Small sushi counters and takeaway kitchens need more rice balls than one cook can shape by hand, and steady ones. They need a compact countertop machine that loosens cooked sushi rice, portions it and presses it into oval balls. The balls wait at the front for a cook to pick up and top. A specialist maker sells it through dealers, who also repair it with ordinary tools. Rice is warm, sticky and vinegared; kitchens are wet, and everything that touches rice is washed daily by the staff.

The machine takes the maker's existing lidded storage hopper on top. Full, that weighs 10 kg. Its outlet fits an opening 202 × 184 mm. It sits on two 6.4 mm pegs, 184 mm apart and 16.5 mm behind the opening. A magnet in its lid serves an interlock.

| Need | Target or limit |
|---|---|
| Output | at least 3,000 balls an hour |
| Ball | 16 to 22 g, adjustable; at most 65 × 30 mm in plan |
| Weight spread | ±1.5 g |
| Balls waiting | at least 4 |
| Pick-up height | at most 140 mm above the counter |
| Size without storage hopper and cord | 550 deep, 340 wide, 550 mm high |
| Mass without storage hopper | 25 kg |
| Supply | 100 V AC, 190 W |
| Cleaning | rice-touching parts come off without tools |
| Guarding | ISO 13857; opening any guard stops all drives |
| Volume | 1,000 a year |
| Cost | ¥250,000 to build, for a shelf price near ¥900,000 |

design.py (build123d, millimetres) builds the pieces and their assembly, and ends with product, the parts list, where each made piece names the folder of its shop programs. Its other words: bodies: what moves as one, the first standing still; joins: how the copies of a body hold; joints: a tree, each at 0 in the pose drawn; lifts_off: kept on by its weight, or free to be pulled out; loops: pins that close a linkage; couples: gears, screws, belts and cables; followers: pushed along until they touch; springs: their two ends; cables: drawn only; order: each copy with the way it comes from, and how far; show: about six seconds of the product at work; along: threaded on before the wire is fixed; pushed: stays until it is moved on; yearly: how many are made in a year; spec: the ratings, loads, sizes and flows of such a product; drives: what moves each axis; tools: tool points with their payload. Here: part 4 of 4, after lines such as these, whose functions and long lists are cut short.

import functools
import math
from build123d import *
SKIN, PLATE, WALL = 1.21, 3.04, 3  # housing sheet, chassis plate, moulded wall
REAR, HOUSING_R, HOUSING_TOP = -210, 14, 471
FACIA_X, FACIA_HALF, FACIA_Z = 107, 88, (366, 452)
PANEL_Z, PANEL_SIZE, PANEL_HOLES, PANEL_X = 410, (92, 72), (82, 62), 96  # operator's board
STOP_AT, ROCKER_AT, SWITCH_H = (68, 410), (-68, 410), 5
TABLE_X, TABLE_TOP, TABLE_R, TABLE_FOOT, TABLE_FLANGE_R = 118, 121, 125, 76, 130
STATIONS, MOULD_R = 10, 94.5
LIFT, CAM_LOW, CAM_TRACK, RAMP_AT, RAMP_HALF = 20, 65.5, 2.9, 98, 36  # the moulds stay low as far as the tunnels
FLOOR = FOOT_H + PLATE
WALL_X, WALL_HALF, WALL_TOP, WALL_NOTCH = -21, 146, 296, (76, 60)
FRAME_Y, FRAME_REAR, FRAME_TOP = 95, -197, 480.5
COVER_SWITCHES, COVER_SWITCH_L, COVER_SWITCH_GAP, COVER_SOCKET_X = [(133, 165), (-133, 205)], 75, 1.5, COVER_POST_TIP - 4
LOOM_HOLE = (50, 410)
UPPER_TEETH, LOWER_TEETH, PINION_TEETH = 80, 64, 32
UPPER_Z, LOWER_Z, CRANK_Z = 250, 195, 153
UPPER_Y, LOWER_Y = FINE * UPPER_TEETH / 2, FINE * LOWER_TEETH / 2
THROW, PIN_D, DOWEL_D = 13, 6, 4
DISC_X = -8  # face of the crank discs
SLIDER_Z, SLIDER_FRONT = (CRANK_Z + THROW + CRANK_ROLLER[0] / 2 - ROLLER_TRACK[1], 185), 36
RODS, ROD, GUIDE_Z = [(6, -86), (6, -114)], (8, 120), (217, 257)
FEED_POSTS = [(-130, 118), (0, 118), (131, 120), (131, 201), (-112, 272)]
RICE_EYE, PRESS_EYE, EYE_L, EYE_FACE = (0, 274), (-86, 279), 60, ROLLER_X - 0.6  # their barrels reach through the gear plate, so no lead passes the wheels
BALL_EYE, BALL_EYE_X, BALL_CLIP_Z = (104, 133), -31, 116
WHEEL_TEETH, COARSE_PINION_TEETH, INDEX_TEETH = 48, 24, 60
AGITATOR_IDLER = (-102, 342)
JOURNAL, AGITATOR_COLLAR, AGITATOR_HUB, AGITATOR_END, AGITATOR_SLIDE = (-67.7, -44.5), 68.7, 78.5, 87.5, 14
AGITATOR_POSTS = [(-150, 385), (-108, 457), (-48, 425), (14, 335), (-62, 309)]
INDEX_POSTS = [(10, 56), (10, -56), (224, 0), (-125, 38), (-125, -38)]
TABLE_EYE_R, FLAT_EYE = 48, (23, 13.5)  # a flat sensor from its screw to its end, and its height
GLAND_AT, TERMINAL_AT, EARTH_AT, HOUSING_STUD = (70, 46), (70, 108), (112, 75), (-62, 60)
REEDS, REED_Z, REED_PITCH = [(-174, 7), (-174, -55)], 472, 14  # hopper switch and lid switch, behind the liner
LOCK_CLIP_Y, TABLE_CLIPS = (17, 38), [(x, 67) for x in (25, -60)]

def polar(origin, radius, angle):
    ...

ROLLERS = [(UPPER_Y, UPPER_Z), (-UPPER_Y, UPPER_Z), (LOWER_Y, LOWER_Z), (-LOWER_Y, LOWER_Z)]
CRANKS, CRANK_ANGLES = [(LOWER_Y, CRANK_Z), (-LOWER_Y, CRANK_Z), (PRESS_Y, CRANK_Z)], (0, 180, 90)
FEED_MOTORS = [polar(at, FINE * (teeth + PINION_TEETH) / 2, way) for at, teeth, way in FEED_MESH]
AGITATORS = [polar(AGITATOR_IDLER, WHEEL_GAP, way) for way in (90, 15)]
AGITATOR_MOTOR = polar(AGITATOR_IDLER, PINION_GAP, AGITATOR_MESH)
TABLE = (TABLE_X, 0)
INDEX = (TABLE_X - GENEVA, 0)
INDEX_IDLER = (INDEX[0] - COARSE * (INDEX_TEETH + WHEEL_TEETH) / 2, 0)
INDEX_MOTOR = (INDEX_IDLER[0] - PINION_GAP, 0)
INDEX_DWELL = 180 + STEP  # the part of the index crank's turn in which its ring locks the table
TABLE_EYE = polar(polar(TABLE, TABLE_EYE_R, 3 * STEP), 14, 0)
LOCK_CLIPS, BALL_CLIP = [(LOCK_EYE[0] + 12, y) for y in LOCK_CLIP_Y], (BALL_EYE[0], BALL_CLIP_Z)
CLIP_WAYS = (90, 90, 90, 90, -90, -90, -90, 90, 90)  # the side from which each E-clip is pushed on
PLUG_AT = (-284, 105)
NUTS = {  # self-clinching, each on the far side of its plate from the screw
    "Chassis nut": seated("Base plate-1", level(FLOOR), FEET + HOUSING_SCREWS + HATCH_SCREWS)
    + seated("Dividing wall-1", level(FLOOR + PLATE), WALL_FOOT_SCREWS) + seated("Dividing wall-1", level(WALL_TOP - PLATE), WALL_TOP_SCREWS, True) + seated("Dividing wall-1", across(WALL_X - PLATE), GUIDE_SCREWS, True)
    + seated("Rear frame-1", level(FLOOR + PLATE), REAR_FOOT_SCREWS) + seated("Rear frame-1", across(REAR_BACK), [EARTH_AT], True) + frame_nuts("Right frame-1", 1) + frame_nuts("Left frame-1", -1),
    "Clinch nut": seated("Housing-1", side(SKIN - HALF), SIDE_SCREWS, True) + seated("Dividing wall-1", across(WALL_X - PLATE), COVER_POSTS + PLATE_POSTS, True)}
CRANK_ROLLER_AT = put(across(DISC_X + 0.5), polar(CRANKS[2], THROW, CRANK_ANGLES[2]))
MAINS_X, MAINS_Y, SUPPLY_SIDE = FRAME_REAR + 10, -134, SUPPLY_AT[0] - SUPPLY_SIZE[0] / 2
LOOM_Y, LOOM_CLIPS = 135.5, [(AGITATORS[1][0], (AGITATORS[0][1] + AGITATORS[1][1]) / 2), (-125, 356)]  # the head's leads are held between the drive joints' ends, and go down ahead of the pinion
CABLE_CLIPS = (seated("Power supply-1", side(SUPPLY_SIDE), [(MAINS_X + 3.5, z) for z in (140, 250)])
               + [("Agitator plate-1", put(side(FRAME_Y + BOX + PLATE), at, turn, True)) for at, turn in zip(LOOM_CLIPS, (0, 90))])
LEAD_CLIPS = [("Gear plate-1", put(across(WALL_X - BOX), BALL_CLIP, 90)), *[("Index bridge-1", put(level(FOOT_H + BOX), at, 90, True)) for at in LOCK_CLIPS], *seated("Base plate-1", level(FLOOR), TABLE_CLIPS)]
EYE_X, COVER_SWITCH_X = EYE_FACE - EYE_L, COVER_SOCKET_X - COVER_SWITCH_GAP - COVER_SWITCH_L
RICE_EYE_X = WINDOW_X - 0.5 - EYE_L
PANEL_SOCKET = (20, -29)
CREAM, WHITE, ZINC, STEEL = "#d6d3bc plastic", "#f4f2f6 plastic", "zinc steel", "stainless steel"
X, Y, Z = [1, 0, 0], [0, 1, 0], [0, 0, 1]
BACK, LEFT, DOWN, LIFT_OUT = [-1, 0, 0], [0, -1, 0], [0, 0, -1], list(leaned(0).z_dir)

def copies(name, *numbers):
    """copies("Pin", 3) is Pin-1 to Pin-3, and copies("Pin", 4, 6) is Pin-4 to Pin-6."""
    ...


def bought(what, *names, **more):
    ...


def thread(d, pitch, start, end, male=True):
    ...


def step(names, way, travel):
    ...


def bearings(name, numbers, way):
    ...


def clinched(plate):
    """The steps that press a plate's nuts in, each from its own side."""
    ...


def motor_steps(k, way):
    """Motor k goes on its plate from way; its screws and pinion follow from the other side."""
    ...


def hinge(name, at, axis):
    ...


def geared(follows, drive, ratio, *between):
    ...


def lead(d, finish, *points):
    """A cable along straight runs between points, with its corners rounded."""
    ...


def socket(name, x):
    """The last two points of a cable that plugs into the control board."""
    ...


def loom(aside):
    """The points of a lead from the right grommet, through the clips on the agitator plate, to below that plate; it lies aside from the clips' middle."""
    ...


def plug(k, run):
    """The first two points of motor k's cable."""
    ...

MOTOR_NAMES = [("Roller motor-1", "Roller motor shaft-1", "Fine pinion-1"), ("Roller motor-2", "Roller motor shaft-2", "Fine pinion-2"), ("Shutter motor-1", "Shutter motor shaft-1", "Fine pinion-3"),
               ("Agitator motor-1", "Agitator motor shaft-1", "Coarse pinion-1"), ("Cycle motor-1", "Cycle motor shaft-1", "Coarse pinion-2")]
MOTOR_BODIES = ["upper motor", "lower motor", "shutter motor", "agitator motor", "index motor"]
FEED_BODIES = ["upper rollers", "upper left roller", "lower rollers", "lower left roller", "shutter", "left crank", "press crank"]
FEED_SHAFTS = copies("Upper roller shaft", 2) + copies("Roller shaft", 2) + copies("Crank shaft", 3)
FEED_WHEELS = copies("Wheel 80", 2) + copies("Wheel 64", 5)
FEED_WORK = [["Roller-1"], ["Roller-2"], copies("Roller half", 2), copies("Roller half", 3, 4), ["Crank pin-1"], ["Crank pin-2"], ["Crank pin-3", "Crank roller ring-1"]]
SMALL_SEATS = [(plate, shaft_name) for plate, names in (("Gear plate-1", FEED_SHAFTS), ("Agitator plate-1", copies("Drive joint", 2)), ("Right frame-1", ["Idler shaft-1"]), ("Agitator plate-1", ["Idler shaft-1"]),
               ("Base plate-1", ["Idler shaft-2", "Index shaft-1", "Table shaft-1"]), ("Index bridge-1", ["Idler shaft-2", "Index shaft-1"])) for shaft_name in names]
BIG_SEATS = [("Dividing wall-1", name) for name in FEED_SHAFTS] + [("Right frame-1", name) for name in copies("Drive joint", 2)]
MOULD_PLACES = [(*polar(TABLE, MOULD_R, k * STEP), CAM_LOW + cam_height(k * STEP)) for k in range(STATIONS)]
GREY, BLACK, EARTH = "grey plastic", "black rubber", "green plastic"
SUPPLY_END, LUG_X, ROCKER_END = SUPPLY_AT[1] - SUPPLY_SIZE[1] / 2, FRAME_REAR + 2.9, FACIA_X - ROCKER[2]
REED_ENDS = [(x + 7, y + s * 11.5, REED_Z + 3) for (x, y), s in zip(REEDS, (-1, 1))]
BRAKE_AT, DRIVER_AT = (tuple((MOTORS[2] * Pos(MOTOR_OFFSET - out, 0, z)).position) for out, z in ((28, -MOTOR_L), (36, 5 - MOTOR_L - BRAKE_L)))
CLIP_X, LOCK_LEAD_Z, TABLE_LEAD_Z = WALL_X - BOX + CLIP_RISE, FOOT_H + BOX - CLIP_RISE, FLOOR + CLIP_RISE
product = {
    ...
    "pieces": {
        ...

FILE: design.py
        **bought("knurled thumb screw DIN 464 M5 x 25, stainless", "Arm screw", finish=STEEL, material="stainless steel", grams=18, threads=[thread(5, 0.8, (0, 0, 0), (0, 0, -25))]),
        **bought("DIN466 M5", "Thumb nut", finish=STEEL, material="stainless steel"),
        **bought("ISO4035 M8x1", "Sensor nut", finish=STEEL, material="stainless steel"),
        **bought("ISO4035 M12x1", "Ball sensor nut", "Cover switch nut", finish=STEEL, material="stainless steel"),
        **bought("locking ring M16 x 1 for a 16 mm button", "Stop button nut", finish="black plastic", material="PA6", grams=0.7, threads=[thread(16, 1, (0, 0, 0), (0, 0, 5), False)]),
        **bought("INSERT M4x6", "Mould insert", "Base insert"),
        **bought("self-tapping threaded insert M5, outside 8 x 1, 10 long, stainless", "Hopper insert", finish=STEEL, material="stainless steel", grams=2,
                 threads=[thread(8, -1, (0, 0, 0), (0, 0, -10)), thread(5, 0.8, (0, 0, 0), (0, 0, -10), False)]),
        **bought("INSERT M6x8", "Knob insert"),
        **bought("CLINCH M5", "Clinch nut"),
        **bought("CLINCH M4", "Chassis nut"),
        **bought("STUD M4x8", "Earth stud"),
        **bought("ISO4032 M4", "Earth nut"),
        **bought("STANDOFF M5x30", "Standoff"),
        **bought("STANDOFF M5x12", "Rear standoff"),
        **bought("STANDOFF M3x12", "Board standoff"),
        **bought("ISO4026 M4x5", "Set screw"),
        **bought("ISO4762 M4x12", "Geneva screw"),
        **bought("ISO4762 M4x40", "Guide screw", finish=STEEL, material="stainless steel"),
        **bought("ISO7380 M4x10", "Motor screw"),
        **bought("ISO7380 M5x10", "Standoff screw"),
        **bought("ISO7045 M3x6", "Board screw", "Supply screw"),
        **bought("ISO7045 M3x8", "Terminal screw", "Table sensor screw", "Lock sensor screw"),
        **bought("ISO7045 M4x8", "Frame screw", "Deck screw", "Earth screw"),
        **bought("ISO7045 M4x8", "Floor screw", "Base screw", "Head screw", "Housing screw", "Hatch screw", finish=STEEL, material="stainless steel"),
        **bought("ISO7045 M4x14", "Mould screw", finish=STEEL, material="stainless steel"),
        **bought("ISO7045 M4x20", "Liner screw", finish=STEEL, material="stainless steel"),
        **bought("ISO7045 M4x10", "Foot screw"),
        **bought("ISO7045 M5x6", "Side screw", finish="chrome", material="stainless steel"),
        **bought("ISO7045 M5x8", "Rear screw"),
        **bought("TAPPING 2.9x9.5", "Panel screw", "Switch screw"),
    },
    "bodies": {
        "frame": ["Base plate-1"],
        **{body: [FEED_SHAFTS[k], FEED_WHEELS[k], *FEED_WORK[k], *(f"{name}-{k + 1}" for name in ("V-ring", "Shaft clip", "Front bearing ring", "Rear bearing ring"))] for k, body in enumerate(FEED_BODIES)},
        **{body: [*MOTOR_NAMES[k][1:], f"Set screw-{k + 1}"] for k, body in enumerate(MOTOR_BODIES)},
        **{body: [f"Drive joint-{k}", f"Wheel 48-{k}", f"Agitator shaft-{k}", f"Agitator-{k}", f"Agitator seal-{k}",
                  *(f"{name}-{k + 7}" for name in ("Shaft clip", "Front bearing ring", "Rear bearing ring"))] for k, body in ((1, "agitators"), (2, "front agitator"))},
        "agitator idler": ["Idler shaft-1", "Wheel 48-3", "Rear bearing ring-10", "Rear bearing ring-11"],
        "index idler": ["Idler shaft-2", "Wheel 48-4", "Rear bearing ring-12", "Rear bearing ring-15"],
        "index": ["Index shaft-1", "Index gear-1", "Index pin-1", "Rear bearing ring-13", "Rear bearing ring-16"],
        "table": ["Table shaft-1", "Cross pin-1", "Table hub-1", *copies("Table pin", 2), "Table-1", "Table knob-1", "Knob insert-1", "Geneva wheel-1", "Geneva dowel-1", *copies("Geneva screw", 3), "V-ring-8", "Rear bearing ring-14", "Table bearing ring-1"],
        **{f"mould {k + 1}": [f"Lower mould-{k + 1}"] for k in range(STATIONS)},
        "crank roller": ["Crank roller-1"],
        "right blade": ["Shutter blade-1"],
        "left blade": ["Shutter blade-2"],
        "press": ["Press slider-1", "Press arm-1", "Arm screw-1", "Upper mould-1", *(copy for name in ("Press rod", "Press spring", "Arm dowel", "Mould insert", "Mould screw") for copy in copies(name, 2))],
    },
    # The set screws, Geneva screws, motor screws and standoff screws go in with threadlocker; the steel gears and the Geneva get food-grade grease
    "joins": [
        *[join for name, seats in (("Front bearing", BIG_SEATS), ("Rear bearing", SMALL_SEATS), ("Table bearing", [("Index bridge-1", "Table shaft-1")])) for k, (plate, axle) in enumerate(seats, 1)
          for join in ([f"{name}-{k}", plate, "press"], [f"{name} ring-{k}", axle, "press"])],
        *[[f"V-ring-{k}", axle, "press"] for k, axle in enumerate(FEED_SHAFTS + ["Table shaft-1"], 1)],  # they are stretched on
        *[[f"Standoff-{k}", plate, "press"] for k, plate in enumerate(["Dividing wall-1"] * len(FEED_POSTS) + ["Right frame-1"] * len(AGITATOR_POSTS) + ["Base plate-1"] * len(INDEX_POSTS), 1)],
        *[[name, "Rear frame-1", "press"] for name in copies("Rear standoff", 2) + copies("Board standoff", 4)],
        *[[f"{name}-{k}", plate, "press"] for name, nuts in NUTS.items() for k, (plate, place) in enumerate(nuts, 1)], ["Earth stud-1", "Housing-1", "press"],
        *[[f"Cable clip-{k}", plate, "glue"] for k, (plate, place) in enumerate(CABLE_CLIPS, 1)], *[[f"Lead clip-{k}", plate, "snap"] for k, (plate, place) in enumerate(LEAD_CLIPS, 1)],
        *[[name, "Base-1", "press"] for name in copies("Base insert", 4)], *[[name, "Safety cover-1", "glue"] for name in copies("Cover actuator", 2)],
        *[[f"Crank pin-{k}", f"Crank shaft-{k}", "press"] for k in (1, 2, 3)], ["Crank roller ring-1", "Crank pin-3", "press"],
        *[[name, "Press slider-1", "press"] for name in copies("Press rod", 2) + copies("Arm dowel", 2)], *[[name, "Dividing wall-1", "press"] for name in copies("Guide dowel", 2)],
        *[["Upper mould-1", name, "overmould"] for name in copies("Mould insert", 2)],
        *[join for k in (1, 2) for join in ([f"Agitator-{k}", f"Agitator shaft-{k}", "overmould"], [f"Agitator seal-{k}", f"Agitator-{k}", "press"], [f"Table pin-{k}", "Table hub-1", "press"])],
        ["Magnet cap-1", "Supply hopper-1", "weld"], ["Sensor window-1", "Rear roller plate-1", "glue"],
        ["Cross pin-1", "Table shaft-1", "press"], ["Cross pin-1", "Table hub-1", "press"], ["Geneva dowel-1", "Table shaft-1", "press"],
        *[join for k in range(1, 5) for join in ([f"Cover magnet-{k}", "Safety cover-1", "glue"], [f"Cover magnet-{k}", f"Cover post-{k}", "magnet"])],
        ["Index pin-1", "Index gear-1", "press"], ["Index shaft-1", "Index gear-1", "press"], ["Table knob-1", "Knob insert-1", "overmould"],
        ["Grommet-1", "Right frame-1", "snap"], ["Grommet-2", "Left frame-1", "snap"], ["Main switch-1", "Head-1", "snap"],
        ["Ring cam-1", "Base-1", "rests"], ["Supply hopper-1", "Deck-1", "rests"], ["Comb guide-1", "Supply hopper-1", "rests"],  # the agitators' hubs lock the hopper to the drive joints, and the stopper holds the comb guide down
    ],
    "joints": [
        *[hinge(body, (WALL_X, *at), X) for body, at in zip(FEED_BODIES + MOTOR_BODIES, ROLLERS + CRANKS + FEED_MOTORS)],
        *[hinge(body, (at[0], FRAME_Y, at[1]), Y) for body, at in zip(("agitators", "front agitator", "agitator idler", "agitator motor"), (*AGITATORS, AGITATOR_IDLER, AGITATOR_MOTOR))],
        *[hinge(body, (*at, FLOOR), Z) for body, at in (("index", INDEX), ("index idler", INDEX_IDLER), ("index motor", INDEX_MOTOR), ("table", TABLE))],
        {**hinge("crank roller", CRANK_ROLLER_AT.position, X), "on": "press crank"},
        *[{"name": f"mould {k + 1}", "type": "slide", "on": "table", "moves": f"mould {k + 1}", "at": list(at), "axis": Z, "range": [CAM_LOW - at[2], CAM_LOW + LIFT - at[2]], "lifts_off": True} for k, at in enumerate(MOULD_PLACES)],
        *[{"name": name, "type": "slide", "on": "frame", "moves": name, "at": [0, s * (LOWER_Y + THROW), CRANK_Z], "axis": [0, -s, 0], "range": [0, 2 * THROW]} for name, s in (("right blade", 1), ("left blade", -1))],
        {"name": "press", "type": "slide", "on": "frame", "moves": "press", "at": [*RODS[0], GUIDE_Z[0]], "axis": DOWN, "range": [0, 2 * THROW]},
    ],
    "springs": [{"copy": f"Press spring-{k}", "from": ["press", [*at, SLIDER_Z[1]]], "to": ["frame", [*at, GUIDE_Z[0]]]} for k, at in enumerate(RODS, 1)],
    "loops": [{"between": [slider, FEED_BODIES[4 + k]], "type": "slot", "at": [DISC_X + 3, *polar(CRANKS[k], THROW, CRANK_ANGLES[k])], "axis": X, "along": Z} for k, slider in enumerate(("right blade", "left blade"))],
    "couples": [
        geared("upper left roller", "upper rollers", -1, "Wheel 80-2", "Wheel 80-1"),
        geared("upper motor", "upper rollers", -UPPER_TEETH / PINION_TEETH, "Fine pinion-1", "Wheel 80-1"),
        geared("lower left roller", "lower rollers", -1, "Wheel 64-2", "Wheel 64-1"),
        geared("lower motor", "lower left roller", -LOWER_TEETH / PINION_TEETH, "Fine pinion-2", "Wheel 64-2"),
        geared("left crank", "shutter", -1, "Wheel 64-4", "Wheel 64-3"),
        geared("press crank", "left crank", -1, "Wheel 64-5", "Wheel 64-4"),
        geared("shutter motor", "shutter", -LOWER_TEETH / PINION_TEETH, "Fine pinion-3", "Wheel 64-3"),
        geared("agitator idler", "agitators", -1, "Wheel 48-3", "Wheel 48-1"),
        geared("front agitator", "agitator idler", -1, "Wheel 48-2", "Wheel 48-3"),
        geared("agitator motor", "agitator idler", -WHEEL_TEETH / COARSE_PINION_TEETH, "Coarse pinion-1", "Wheel 48-3"),
        geared("index idler", "index", -INDEX_TEETH / WHEEL_TEETH, "Wheel 48-4", "Index gear-1"),
        geared("index motor", "index idler", -WHEEL_TEETH / COARSE_PINION_TEETH, "Coarse pinion-2", "Wheel 48-4"),
    ],
    "followers": [{"joint": "table", "between": ["Geneva wheel-1", "Index pin-1"], "pushed": True}, {"joint": "press", "between": ["Press slider-1", "Crank roller-1"], "toward": 1},
                  *[{"joint": f"mould {k}", "between": [f"Lower mould-{k}", "Ring cam-1"], "toward": -1} for k in range(1, STATIONS + 1)]],
    "drives": [{"joint": joint, "by": list(MOTOR_NAMES[k][:2]), "rated": rated, "peak": peak, "speed": speed, "brake": joint == "shutter"}
               for k, (joint, rated, peak, speed) in enumerate((("upper rollers", 3, 4.5, 240), ("lower rollers", 2.4, 3.6, 300), ("shutter", 1.2, 1.8, 600), ("agitators", 9, 10.5, 90), ("index", 1.5, 2.2, 480)))],
    "tools": [{"on": "Lower mould-1", "at": [*MOULD_PLACES[0][:2], TABLE_TOP], "payload_kg": 0.022}],
    # Rails:
    #   100 V AC, 1.9 A: plug, cord, terminal block, main switch with its protector, power supply. Earth goes from the terminal block to its own screw on the rear frame, and from there to the supply and to a stud on the housing.
    #   24 V, 6.5 A: power supply to the control board.
    #   24 V for the controls, 0.3 A, fused at 0.5 A: the five sensors, the regulator, and the guards' chain: stop button, lid switch, hopper switch and both cover switches in series, each on a two-core lead.
    #     The chain feeds the coils of all three relays and the shutter motor's brake (0.12 A, on a two-core lead of its own).
    #   24 V for the motors, 5.5 A: through the first relay and then the second, so any of those switches cuts all drives even if one contact sticks; then a fuse for each motor, 2 A, and 3 A for the agitators'.
    #     The third relay lays a resistor across the second for 0.3 s, with all RUN lines low, to charge the drivers. The controller reads the chain and the rail behind each contact, and starts only on the start key and if all three had opened.
    #   5 V, 0.1 A: regulator on the control board, for the controller and, by the four-core panel lead, the panel board.
    # Each gearmotor has its driver and Hall encoder built in, and a six-core lead (24 V, ground, speed, run, direction, pulses): 0.9 A for each of 15 W, 1.9 A for the agitators'. There is no fan.
    # The brake lifts with the second relay and falls with the chain or the mains: it holds 3 N m at the cranks, against 0.5 N m of the press springs.
    # The two roller motors start together and run opposite ways, and any drive can be backed out of a jam.
    # Rice, ball, press, table and lock sensors each have a three-core lead to an input of the controller.
    # The index crank runs on from ball to ball. Its angle is counted in Hall pulses from the lock sensor, which sees the pin pass in mid-dwell; it stops there when a ball waits at the ball sensor.
    #   The rollers feed while the pin steps the table. Shutter and press make their turn in the dwell: they start once the pin has left its slot and the table sensor sees a window.
    #   The crank slows in the dwell, and its pin enters the next slot only when the press sensor has seen the rod go down and come up again. So the press runs only on a locked table, and the table only while the press is up.
    "cables": [
        lead(7.5, BLACK, (*PLUG_AT, 10), (PLUG_AT[0], GLAND_AT[0], 10), (PLUG_AT[0] + 40, *GLAND_AT), (-147, *GLAND_AT), (-147, *TERMINAL_AT), (FRAME_REAR + 18, *TERMINAL_AT)),
        lead(2.4, EARTH, (MAINS_X, TERMINAL_AT[0] + 6, TERMINAL_AT[1] - 11), (MAINS_X, TERMINAL_AT[0] + 6, 70), (-181, EARTH_AT[0] + 3, EARTH_AT[1] - 3), (LUG_X, EARTH_AT[0] + 3, EARTH_AT[1] - 3)),
        lead(2.4, EARTH, (LUG_X, EARTH_AT[0] - 3, EARTH_AT[1] + 3), (-172, EARTH_AT[0] - 3, EARTH_AT[1] + 3), (-172, -90, 82), (MAINS_X, -90, 98), (MAINS_X, -90, SUPPLY_END)),
        lead(2.4, EARTH, (LUG_X, EARTH_AT[0] + 3, EARTH_AT[1] + 3), (-176, EARTH_AT[0] + 3, EARTH_AT[1] + 3), (-166, 118, 60), (-168, -100, 40), (-100, -110, 35), (-100, -65, 35),  # its loop lets the housing slide off
             (-170, HOUSING_STUD[0] - 3, HOUSING_STUD[1] + 3), (REAR + SKIN + 1.3, HOUSING_STUD[0] - 3, HOUSING_STUD[1] + 3)),
        lead(5, BLACK, (MAINS_X, TERMINAL_AT[0] - 5, TERMINAL_AT[1] - 11), (MAINS_X, TERMINAL_AT[0] - 5, 64), (MAINS_X, MAINS_Y, 64), (MAINS_X, MAINS_Y, LOOM_HOLE[1] + 2.7), (-100, -130, LOOM_HOLE[1] + 2.7),
             (LOOM_HOLE[0], -130, LOOM_HOLE[1] + 2.7), (LOOM_HOLE[0], ROCKER_AT[0], LOOM_HOLE[1] + 2.7), (ROCKER_END, ROCKER_AT[0], LOOM_HOLE[1] + 2.7)),
        lead(5, BLACK, (ROCKER_END, ROCKER_AT[0], LOOM_HOLE[1] - 2.7), (LOOM_HOLE[0], ROCKER_AT[0], LOOM_HOLE[1] - 2.7), (LOOM_HOLE[0], -130, LOOM_HOLE[1] - 2.7), (-100, -130, LOOM_HOLE[1] - 2.7), (MAINS_X + 7, MAINS_Y, LOOM_HOLE[1] - 2.7),
             (MAINS_X + 7, MAINS_Y, 75), (MAINS_X + 7, -94, 75), (MAINS_X + 7, -94, SUPPLY_END)),
        lead(5, "red plastic", (-182, -45, SUPPLY_END), (-182, -45, 88), (-165, -16, 92), (-164, 42, 92), *socket("supply", -164)),
        lead(5, GREY, *plug(0, 21), *socket("upper", -163)),
        lead(5, GREY, *plug(1, 20), (-162, -40, 203), *socket("lower", -162)),
        lead(5, GREY, DRIVER_AT, (DRIVER_AT[0], 40, CRANK_Z), *socket("shutter", -163)),
        lead(3, GREY, BRAKE_AT, (BRAKE_AT[0], 44, CRANK_Z), (-150, 46, 132), *socket("brake", -172)),
        lead(5, GREY, *plug(3, 22), (-164, -15, 275), *socket("agitator", -164)),
        lead(5, GREY, *plug(4, 49), *socket("index", -160)),
        lead(3, GREY, (RICE_EYE_X, *RICE_EYE), (-120, *RICE_EYE), (-150, 60, 200), *socket("rice", -170)),
        lead(3, GREY, (EYE_X, *PRESS_EYE), (-135, *PRESS_EYE), (-150, -20, 245), (-154, 40, 198), *socket("press", -173)),
        lead(3, GREY, (BALL_EYE_X, *BALL_EYE), (CLIP_X, *BALL_EYE), (CLIP_X, BALL_EYE[0], 98), (-168, BALL_EYE[0] + 8, 98), (-170, 112, 138), *socket("ball", -173)),
        lead(4, GREY, (COVER_SWITCH_X, *COVER_SWITCHES[0]), (-164, *COVER_SWITCHES[0]), *socket("cover", -168)),
        lead(4, GREY, (COVER_SWITCH_X, *COVER_SWITCHES[1]), (-139, *COVER_SWITCHES[1]), (-139, -110, 248), (-139, 30, 252), (-152, 70, 222), *socket("left cover", -168)),
        lead(3, GREY, (TABLE_EYE[0] - FLAT_EYE[0], TABLE_EYE[1], TABLE_LEAD_Z), (75, TABLE_EYE[1], TABLE_LEAD_Z), (45, TABLE_CLIPS[0][1], TABLE_LEAD_Z), (-110, TABLE_CLIPS[0][1], TABLE_LEAD_Z), (-160, 100, 80), *socket("table", -170)),
        lead(3, GREY, (LOCK_CLIPS[0][0], 6, LOCK_LEAD_Z), (LOCK_CLIPS[0][0], 58, LOCK_LEAD_Z), (-60, 70, 75), (-128, 84, 75), (-168, 84, 112), *socket("lock", -172)),
        # The reed switches' leads drop between the supply and the control board
        lead(4, GREY, REED_ENDS[0], (REED_ENDS[0][0], -17, REED_Z + 3), (-184, -20, 450), (-184, -20, 282), (-172, 70, 282), *socket("reed", -172)),
        lead(4, GREY, REED_ENDS[1], (REED_ENDS[1][0], -30, REED_Z + 3), (-178, -26, 450), (-178, -26, 274), (-171, 62, 274), *socket("lid", -171)),
        lead(4, GREY, (FACIA_X - 32, *STOP_AT), (LOOM_HOLE[0], STOP_AT[0], LOOM_HOLE[1] + 2.4), *loom(2.4), (-168, LOOM_Y, 274), (-168, LOOM_Y, 225), *socket("stop", -168)),
        lead(4, GREY, (PANEL_X - 1.6, PANEL_SOCKET[0], PANEL_Z + PANEL_SOCKET[1]), (LOOM_HOLE[0], PANEL_SOCKET[0], PANEL_Z + PANEL_SOCKET[1]), (LOOM_HOLE[0], 60, LOOM_HOLE[1] - 2.4),
             *loom(-2.4), (-162, LOOM_Y, 269), (-162, LOOM_Y, 239), *socket("panel", -162)),
    ],
    "order": [
        {"put": ["Base plate-1"]}, *clinched("Base plate-1"),
        step(copies("Standoff", 11, 15), DOWN, 35), *bearings("Rear bearing", (12, 13, 14), Z), step(copies("Lead clip", 4, 5), Z, 8),
        step(copies("Foot", 4), DOWN, 10), step(copies("Foot screw", 4), DOWN, 30),
        {"group": "hatch", "steps": [{"put": ["Service hatch-1"]}, step("Table sensor-1", Z, 15), step("Table sensor screw-1", Z, 15)]}, step("@hatch", DOWN, 18), step(copies("Hatch screw", 2), DOWN, 12),
        {"group": "index crank", "steps": [{"put": ["Index gear-1"]}, step("Index shaft-1", DOWN, 35), step("Index pin-1", Z, 25)]}, step("@index crank", Z, 30),
        step("Idler shaft-2", Z, 30), step("Wheel 48-4", Z, 35),
        {"group": "geneva", "steps": [{"put": ["Table shaft-1"]}, step("Geneva dowel-1", Z, 15), step("Geneva wheel-1", Z, 75), step(copies("Geneva screw", 3), Z, 18)]}, step("@geneva", Z, 40),
        {"group": "bridge", "steps": [{"put": ["Index bridge-1"]}, *bearings("Rear bearing", (15, 16), DOWN), *bearings("Table bearing", (1,), DOWN), step("Lock sensor-1", DOWN, 15), step("Lock sensor screw-1", DOWN, 15), step(copies("Lead clip", 2, 3), DOWN, 8), *motor_steps(4, Z)]}, step("@bridge", Z, 85),
        step(copies("Standoff screw", 11, 15), Z, 15), {"group": "base", "steps": [{"put": ["Base-1"]}, step(copies("Base insert", 4), DOWN, 10)]},
        step("@base", Z, 125), step(copies("Base screw", 4), DOWN, 12), step("V-ring-8", Z, 35),
        {"group": "hub", "steps": [{"put": ["Table hub-1"]}, step(copies("Table pin", 2), Z, 10)]}, step("@hub", Z, 30), step("Cross pin-1", X, 30),
        *[{"group": name, "steps": [{"put": [FEED_SHAFTS[k]]}, step(f"V-ring-{k + 1}", BACK, 48), *[step(FEED_WORK[k][0], X, 12)] * (k > 3), *bearings("Crank roller", [1] * (k == 6), X)]} for k, name in enumerate(FEED_BODIES)],
        {"group": "feed motors", "steps": [{"put": ["Gear plate-1"]}, *bearings("Rear bearing", range(1, 8), BACK), step("Lead clip-1", X, 8), *motor_steps(0, BACK), *motor_steps(1, BACK), *motor_steps(2, BACK)]},
        {"group": "feed unit", "steps": [
            {"put": ["Dividing wall-1"]}, *clinched("Dividing wall-1"), step(copies("Standoff", 5), X, 35), *bearings("Front bearing", range(1, 8), X), step(copies("Guide dowel", 2), X, 10),
            step("Inner panel-1", X, 20), step(copies("Cover post", 4) + copies("Plate post", 2), X, 15),
            step(["Light sensor-1", "Ball sensor-1", "Press sensor-1", *copies("Cover switch", 2)], BACK, 75), step([*copies("Sensor nut", 3, 4), "Ball sensor nut-2", *copies("Cover switch nut", 3, 4)], BACK, 40),
            step([*copies("Sensor nut", 2), "Ball sensor nut-1", *copies("Cover switch nut", 2)], X, 65),
            *[step("@" + name, X, 75) for name in FEED_BODIES],
            *[step(FEED_WHEELS[k], BACK, 40) for k in (2, 3, 0, 1, 4, 5, 6)], step("@feed motors", BACK, 40), step(copies("Standoff screw", 5), BACK, 15),
            *[step(f"Shaft clip-{k + 1}", [0, 0, way // 90], 10) for k, way in enumerate(CLIP_WAYS[:7])]]},
        step("@feed unit", Z, 150), step(copies("Floor screw", 4), DOWN, 15),
        {"group": "electrics", "steps": [
            {"put": ["Rear frame-1"]}, *clinched("Rear frame-1"), step(copies("Board standoff", 4), BACK, 15), step(copies("Rear standoff", 2), X, 15), step("Control board-1", X, 10), step(copies("Board screw", 4), X, 10),
            step("Power supply-1", X, 10), step(copies("Supply screw", 2), BACK, 10), step(copies("Cable clip", 2), LEFT, 8), step("Terminal block-1", X, 10), step(copies("Terminal screw", 2), X, 12), step("Toothed washer-1", X, 10), step("Earth lug-1", X, 10), step("Earth screw-1", X, 10), step("Cord gland-1", BACK, 15), step("Gland nut-1", X, 10)]},
        step("@electrics", BACK, 50), step(copies("Floor screw", 5, 7), DOWN, 15),
        {"group": "agitator drive", "steps": [
            {"put": ["Right frame-1"]}, *clinched("Right frame-1"), step(copies("Standoff", 6, 10), LEFT, 35), *bearings("Front bearing", (8, 9), LEFT), *bearings("Rear bearing", (10,), Y), step("Grommet-1", Y, 8), *motor_steps(3, LEFT)]},
        {"group": "agitator cover", "steps": [{"put": ["Agitator plate-1"]}, *bearings("Rear bearing", (8, 9), Y), *bearings("Rear bearing", (11,), LEFT), step(copies("Cable clip", 3, 4), Y, 8)]},
        step("@agitator drive", Y, 145), step(copies("Frame screw", 2), Z, 12), step(copies("Frame screw", 3, 4), BACK, 12),
        step(copies("Drive joint", 2), LEFT, 50), step("Idler shaft-1", Y, 35), *[step(name, Y, 40) for name in copies("Wheel 48", 3)],
        step("@agitator cover", Y, 25), step(copies("Standoff screw", 6, 10), Y, 15), step(copies("Shaft clip", 8, 9), Z, 10),
        # The liner follows the gearbox, whose shafts are backed from the open bay as they are pressed; it is lowered beside its place and pushed over the drive joints
        {"put": ["Hopper liner-1"], "path": [[0, -AGITATOR_SLIDE - 2, 0], [0, 0, 200]]}, step(copies("Liner screw", 2), Z, 200),
        {"group": "left frame", "steps": [{"put": ["Left frame-1"]}, *clinched("Left frame-1"), step("Grommet-2", LEFT, 8)]}, step("@left frame", LEFT, 60), step(copies("Frame screw", 5, 6), Z, 12), step(copies("Frame screw", 7, 8), BACK, 12),
        {"group": "head", "steps": [{"put": ["Head-1"]}, step("Main switch-1", X, 40), step("Stop button-1", X, 40), step("Stop button nut-1", BACK, 35), step("Key pad-1", BACK, 20), step("Panel board-1", BACK, 15), step(copies("Panel screw", 4), BACK, 15)]},
        step("@head", X, 100), step(copies("Head screw", 4), X, 25),
        {"group": "deck", "steps": [{"put": ["Deck-1"]}, step(["Hopper switch-1", "Lid switch-1"], DOWN, 20), step(copies("Switch screw", 4), DOWN, 15)]},
        step("@deck", Z, 40), step(copies("Deck screw", 2), Y, 12), step(copies("Deck screw", 3, 4), LEFT, 12),

        {"group": "housing", "steps": [{"put": ["Housing-1"]}, *clinched("Housing-1"), step("Earth stud-1", BACK, 10), step("Toothed washer-2", X, 10), step("Housing lug-1", X, 10), step("Earth nut-1", X, 10)]},
        {"put": ["@housing"], "path": [[0, 0, -7], [-230, 0, 0]]}, step(copies("Housing screw", 4), DOWN, 12), step(copies("Rear screw", 2), BACK, 12), step("Side plate-1", LEFT, 10), step(copies("Side screw", 2), LEFT, 10),
        {"group": "press", "steps": [{"put": ["Press slider-1"]}, step(copies("Press rod", 2), Z, 30), step(copies("Arm dowel", 2), DOWN, 15), step(copies("Press spring", 2), Z, 105), step("Guide block-1", Z, 70)]},
        step("@press", X, 130), step(copies("Guide screw", 2), X, 45),
        {"group": "knob", "steps": [{"put": ["Table knob-1"]}, step("Knob insert-1", DOWN, 12)]},
        {"group": "rear plate", "steps": [{"put": ["Rear roller plate-1"]}, step("Sensor window-1", X, 10)]},
        {"group": "upper mould", "steps": [{"put": ["Upper mould-1"]}, step(copies("Mould insert", 2), Z, 10), step("Press arm-1", Z, 10), step(copies("Mould screw", 2), Z, 18)]},
        {"group": "cover", "steps": [{"put": ["Safety cover-1"]}, step(copies("Cover magnet", 4) + copies("Cover actuator", 2), BACK, 12)]},
        {"group": "hopper", "steps": [{"put": ["Supply hopper-1"]}, step("Hopper magnet-1", LIFT_OUT, 8), step("Magnet cap-1", LIFT_OUT, 8), step("Hopper insert-1", LIFT_OUT, 30)]},
        *[{"group": f"agitator {k}", "steps": [{"put": [f"Agitator-{k}"]}, step(f"Agitator shaft-{k}", Y, 150), step(f"Agitator seal-{k}", Y, 22)]} for k in (1, 2)],
        # From here on all goes on by hand, as it does after each wash
        {"put": ["Ring cam-1"], "path": [[0, 0, 52], [270, 0, 0]]}, {"put": ["Table-1"], "path": [[0, 0, 28], [270, 0, 0]]}, step("@knob", Z, 30), *[step(name, Z, 58) for name in copies("Lower mould", STATIONS)],
        step("@rear plate", X, 80), *[step(name, X, 70) for name in copies("Shutter blade", 2)], step(copies("Plate spacer", 2), X, 70),
        step(copies("Roller half", 4)[::2], X, 60), step(copies("Roller half", 4)[1::2], X, 40), step(copies("Roller", 2), X, 60),
        {"put": ["@upper mould"], "path": [[0, 0, -7], [120, 0, 0]]}, step("Arm screw-1", Z, 27), step("Front roller plate-1", X, 30), step(copies("Thumb nut", 2), X, 15), step("@cover", X, 260),
        step("@hopper", LIFT_OUT, 225), *[{"put": [f"@agitator {k}"], "path": [[0, -AGITATOR_SLIDE, 0], [185 * v for v in LIFT_OUT]]} for k in (2, 1)],
        step("Comb guide-1", LIFT_OUT, 160), step("Stopper-1", LIFT_OUT, 145), step("Stopper screw-1", LIFT_OUT, 30),
        step("Mains plug-1", Z, 25),
    ],
    "show": [{"move": {"index": -INDEX_DWELL / 2, "agitators": -25}, "seconds": 0.3, "steady": True}] + [move for k in range(1, 7) for move in (
        {"move": {"index": INDEX_DWELL / 2 - 360 * k, "upper rollers": 60 * k, "lower rollers": 75 * k, "agitators": 30 - 80 * k}, "seconds": 0.3, "steady": True},
        {"move": {"index": -INDEX_DWELL / 2 - 360 * k, "shutter": 360 * k, "agitators": -25 - 80 * k}, "seconds": 0.65, "steady": True})],
    "spec": {"grams": 25000, "volts": 100, "watts": 190},
}
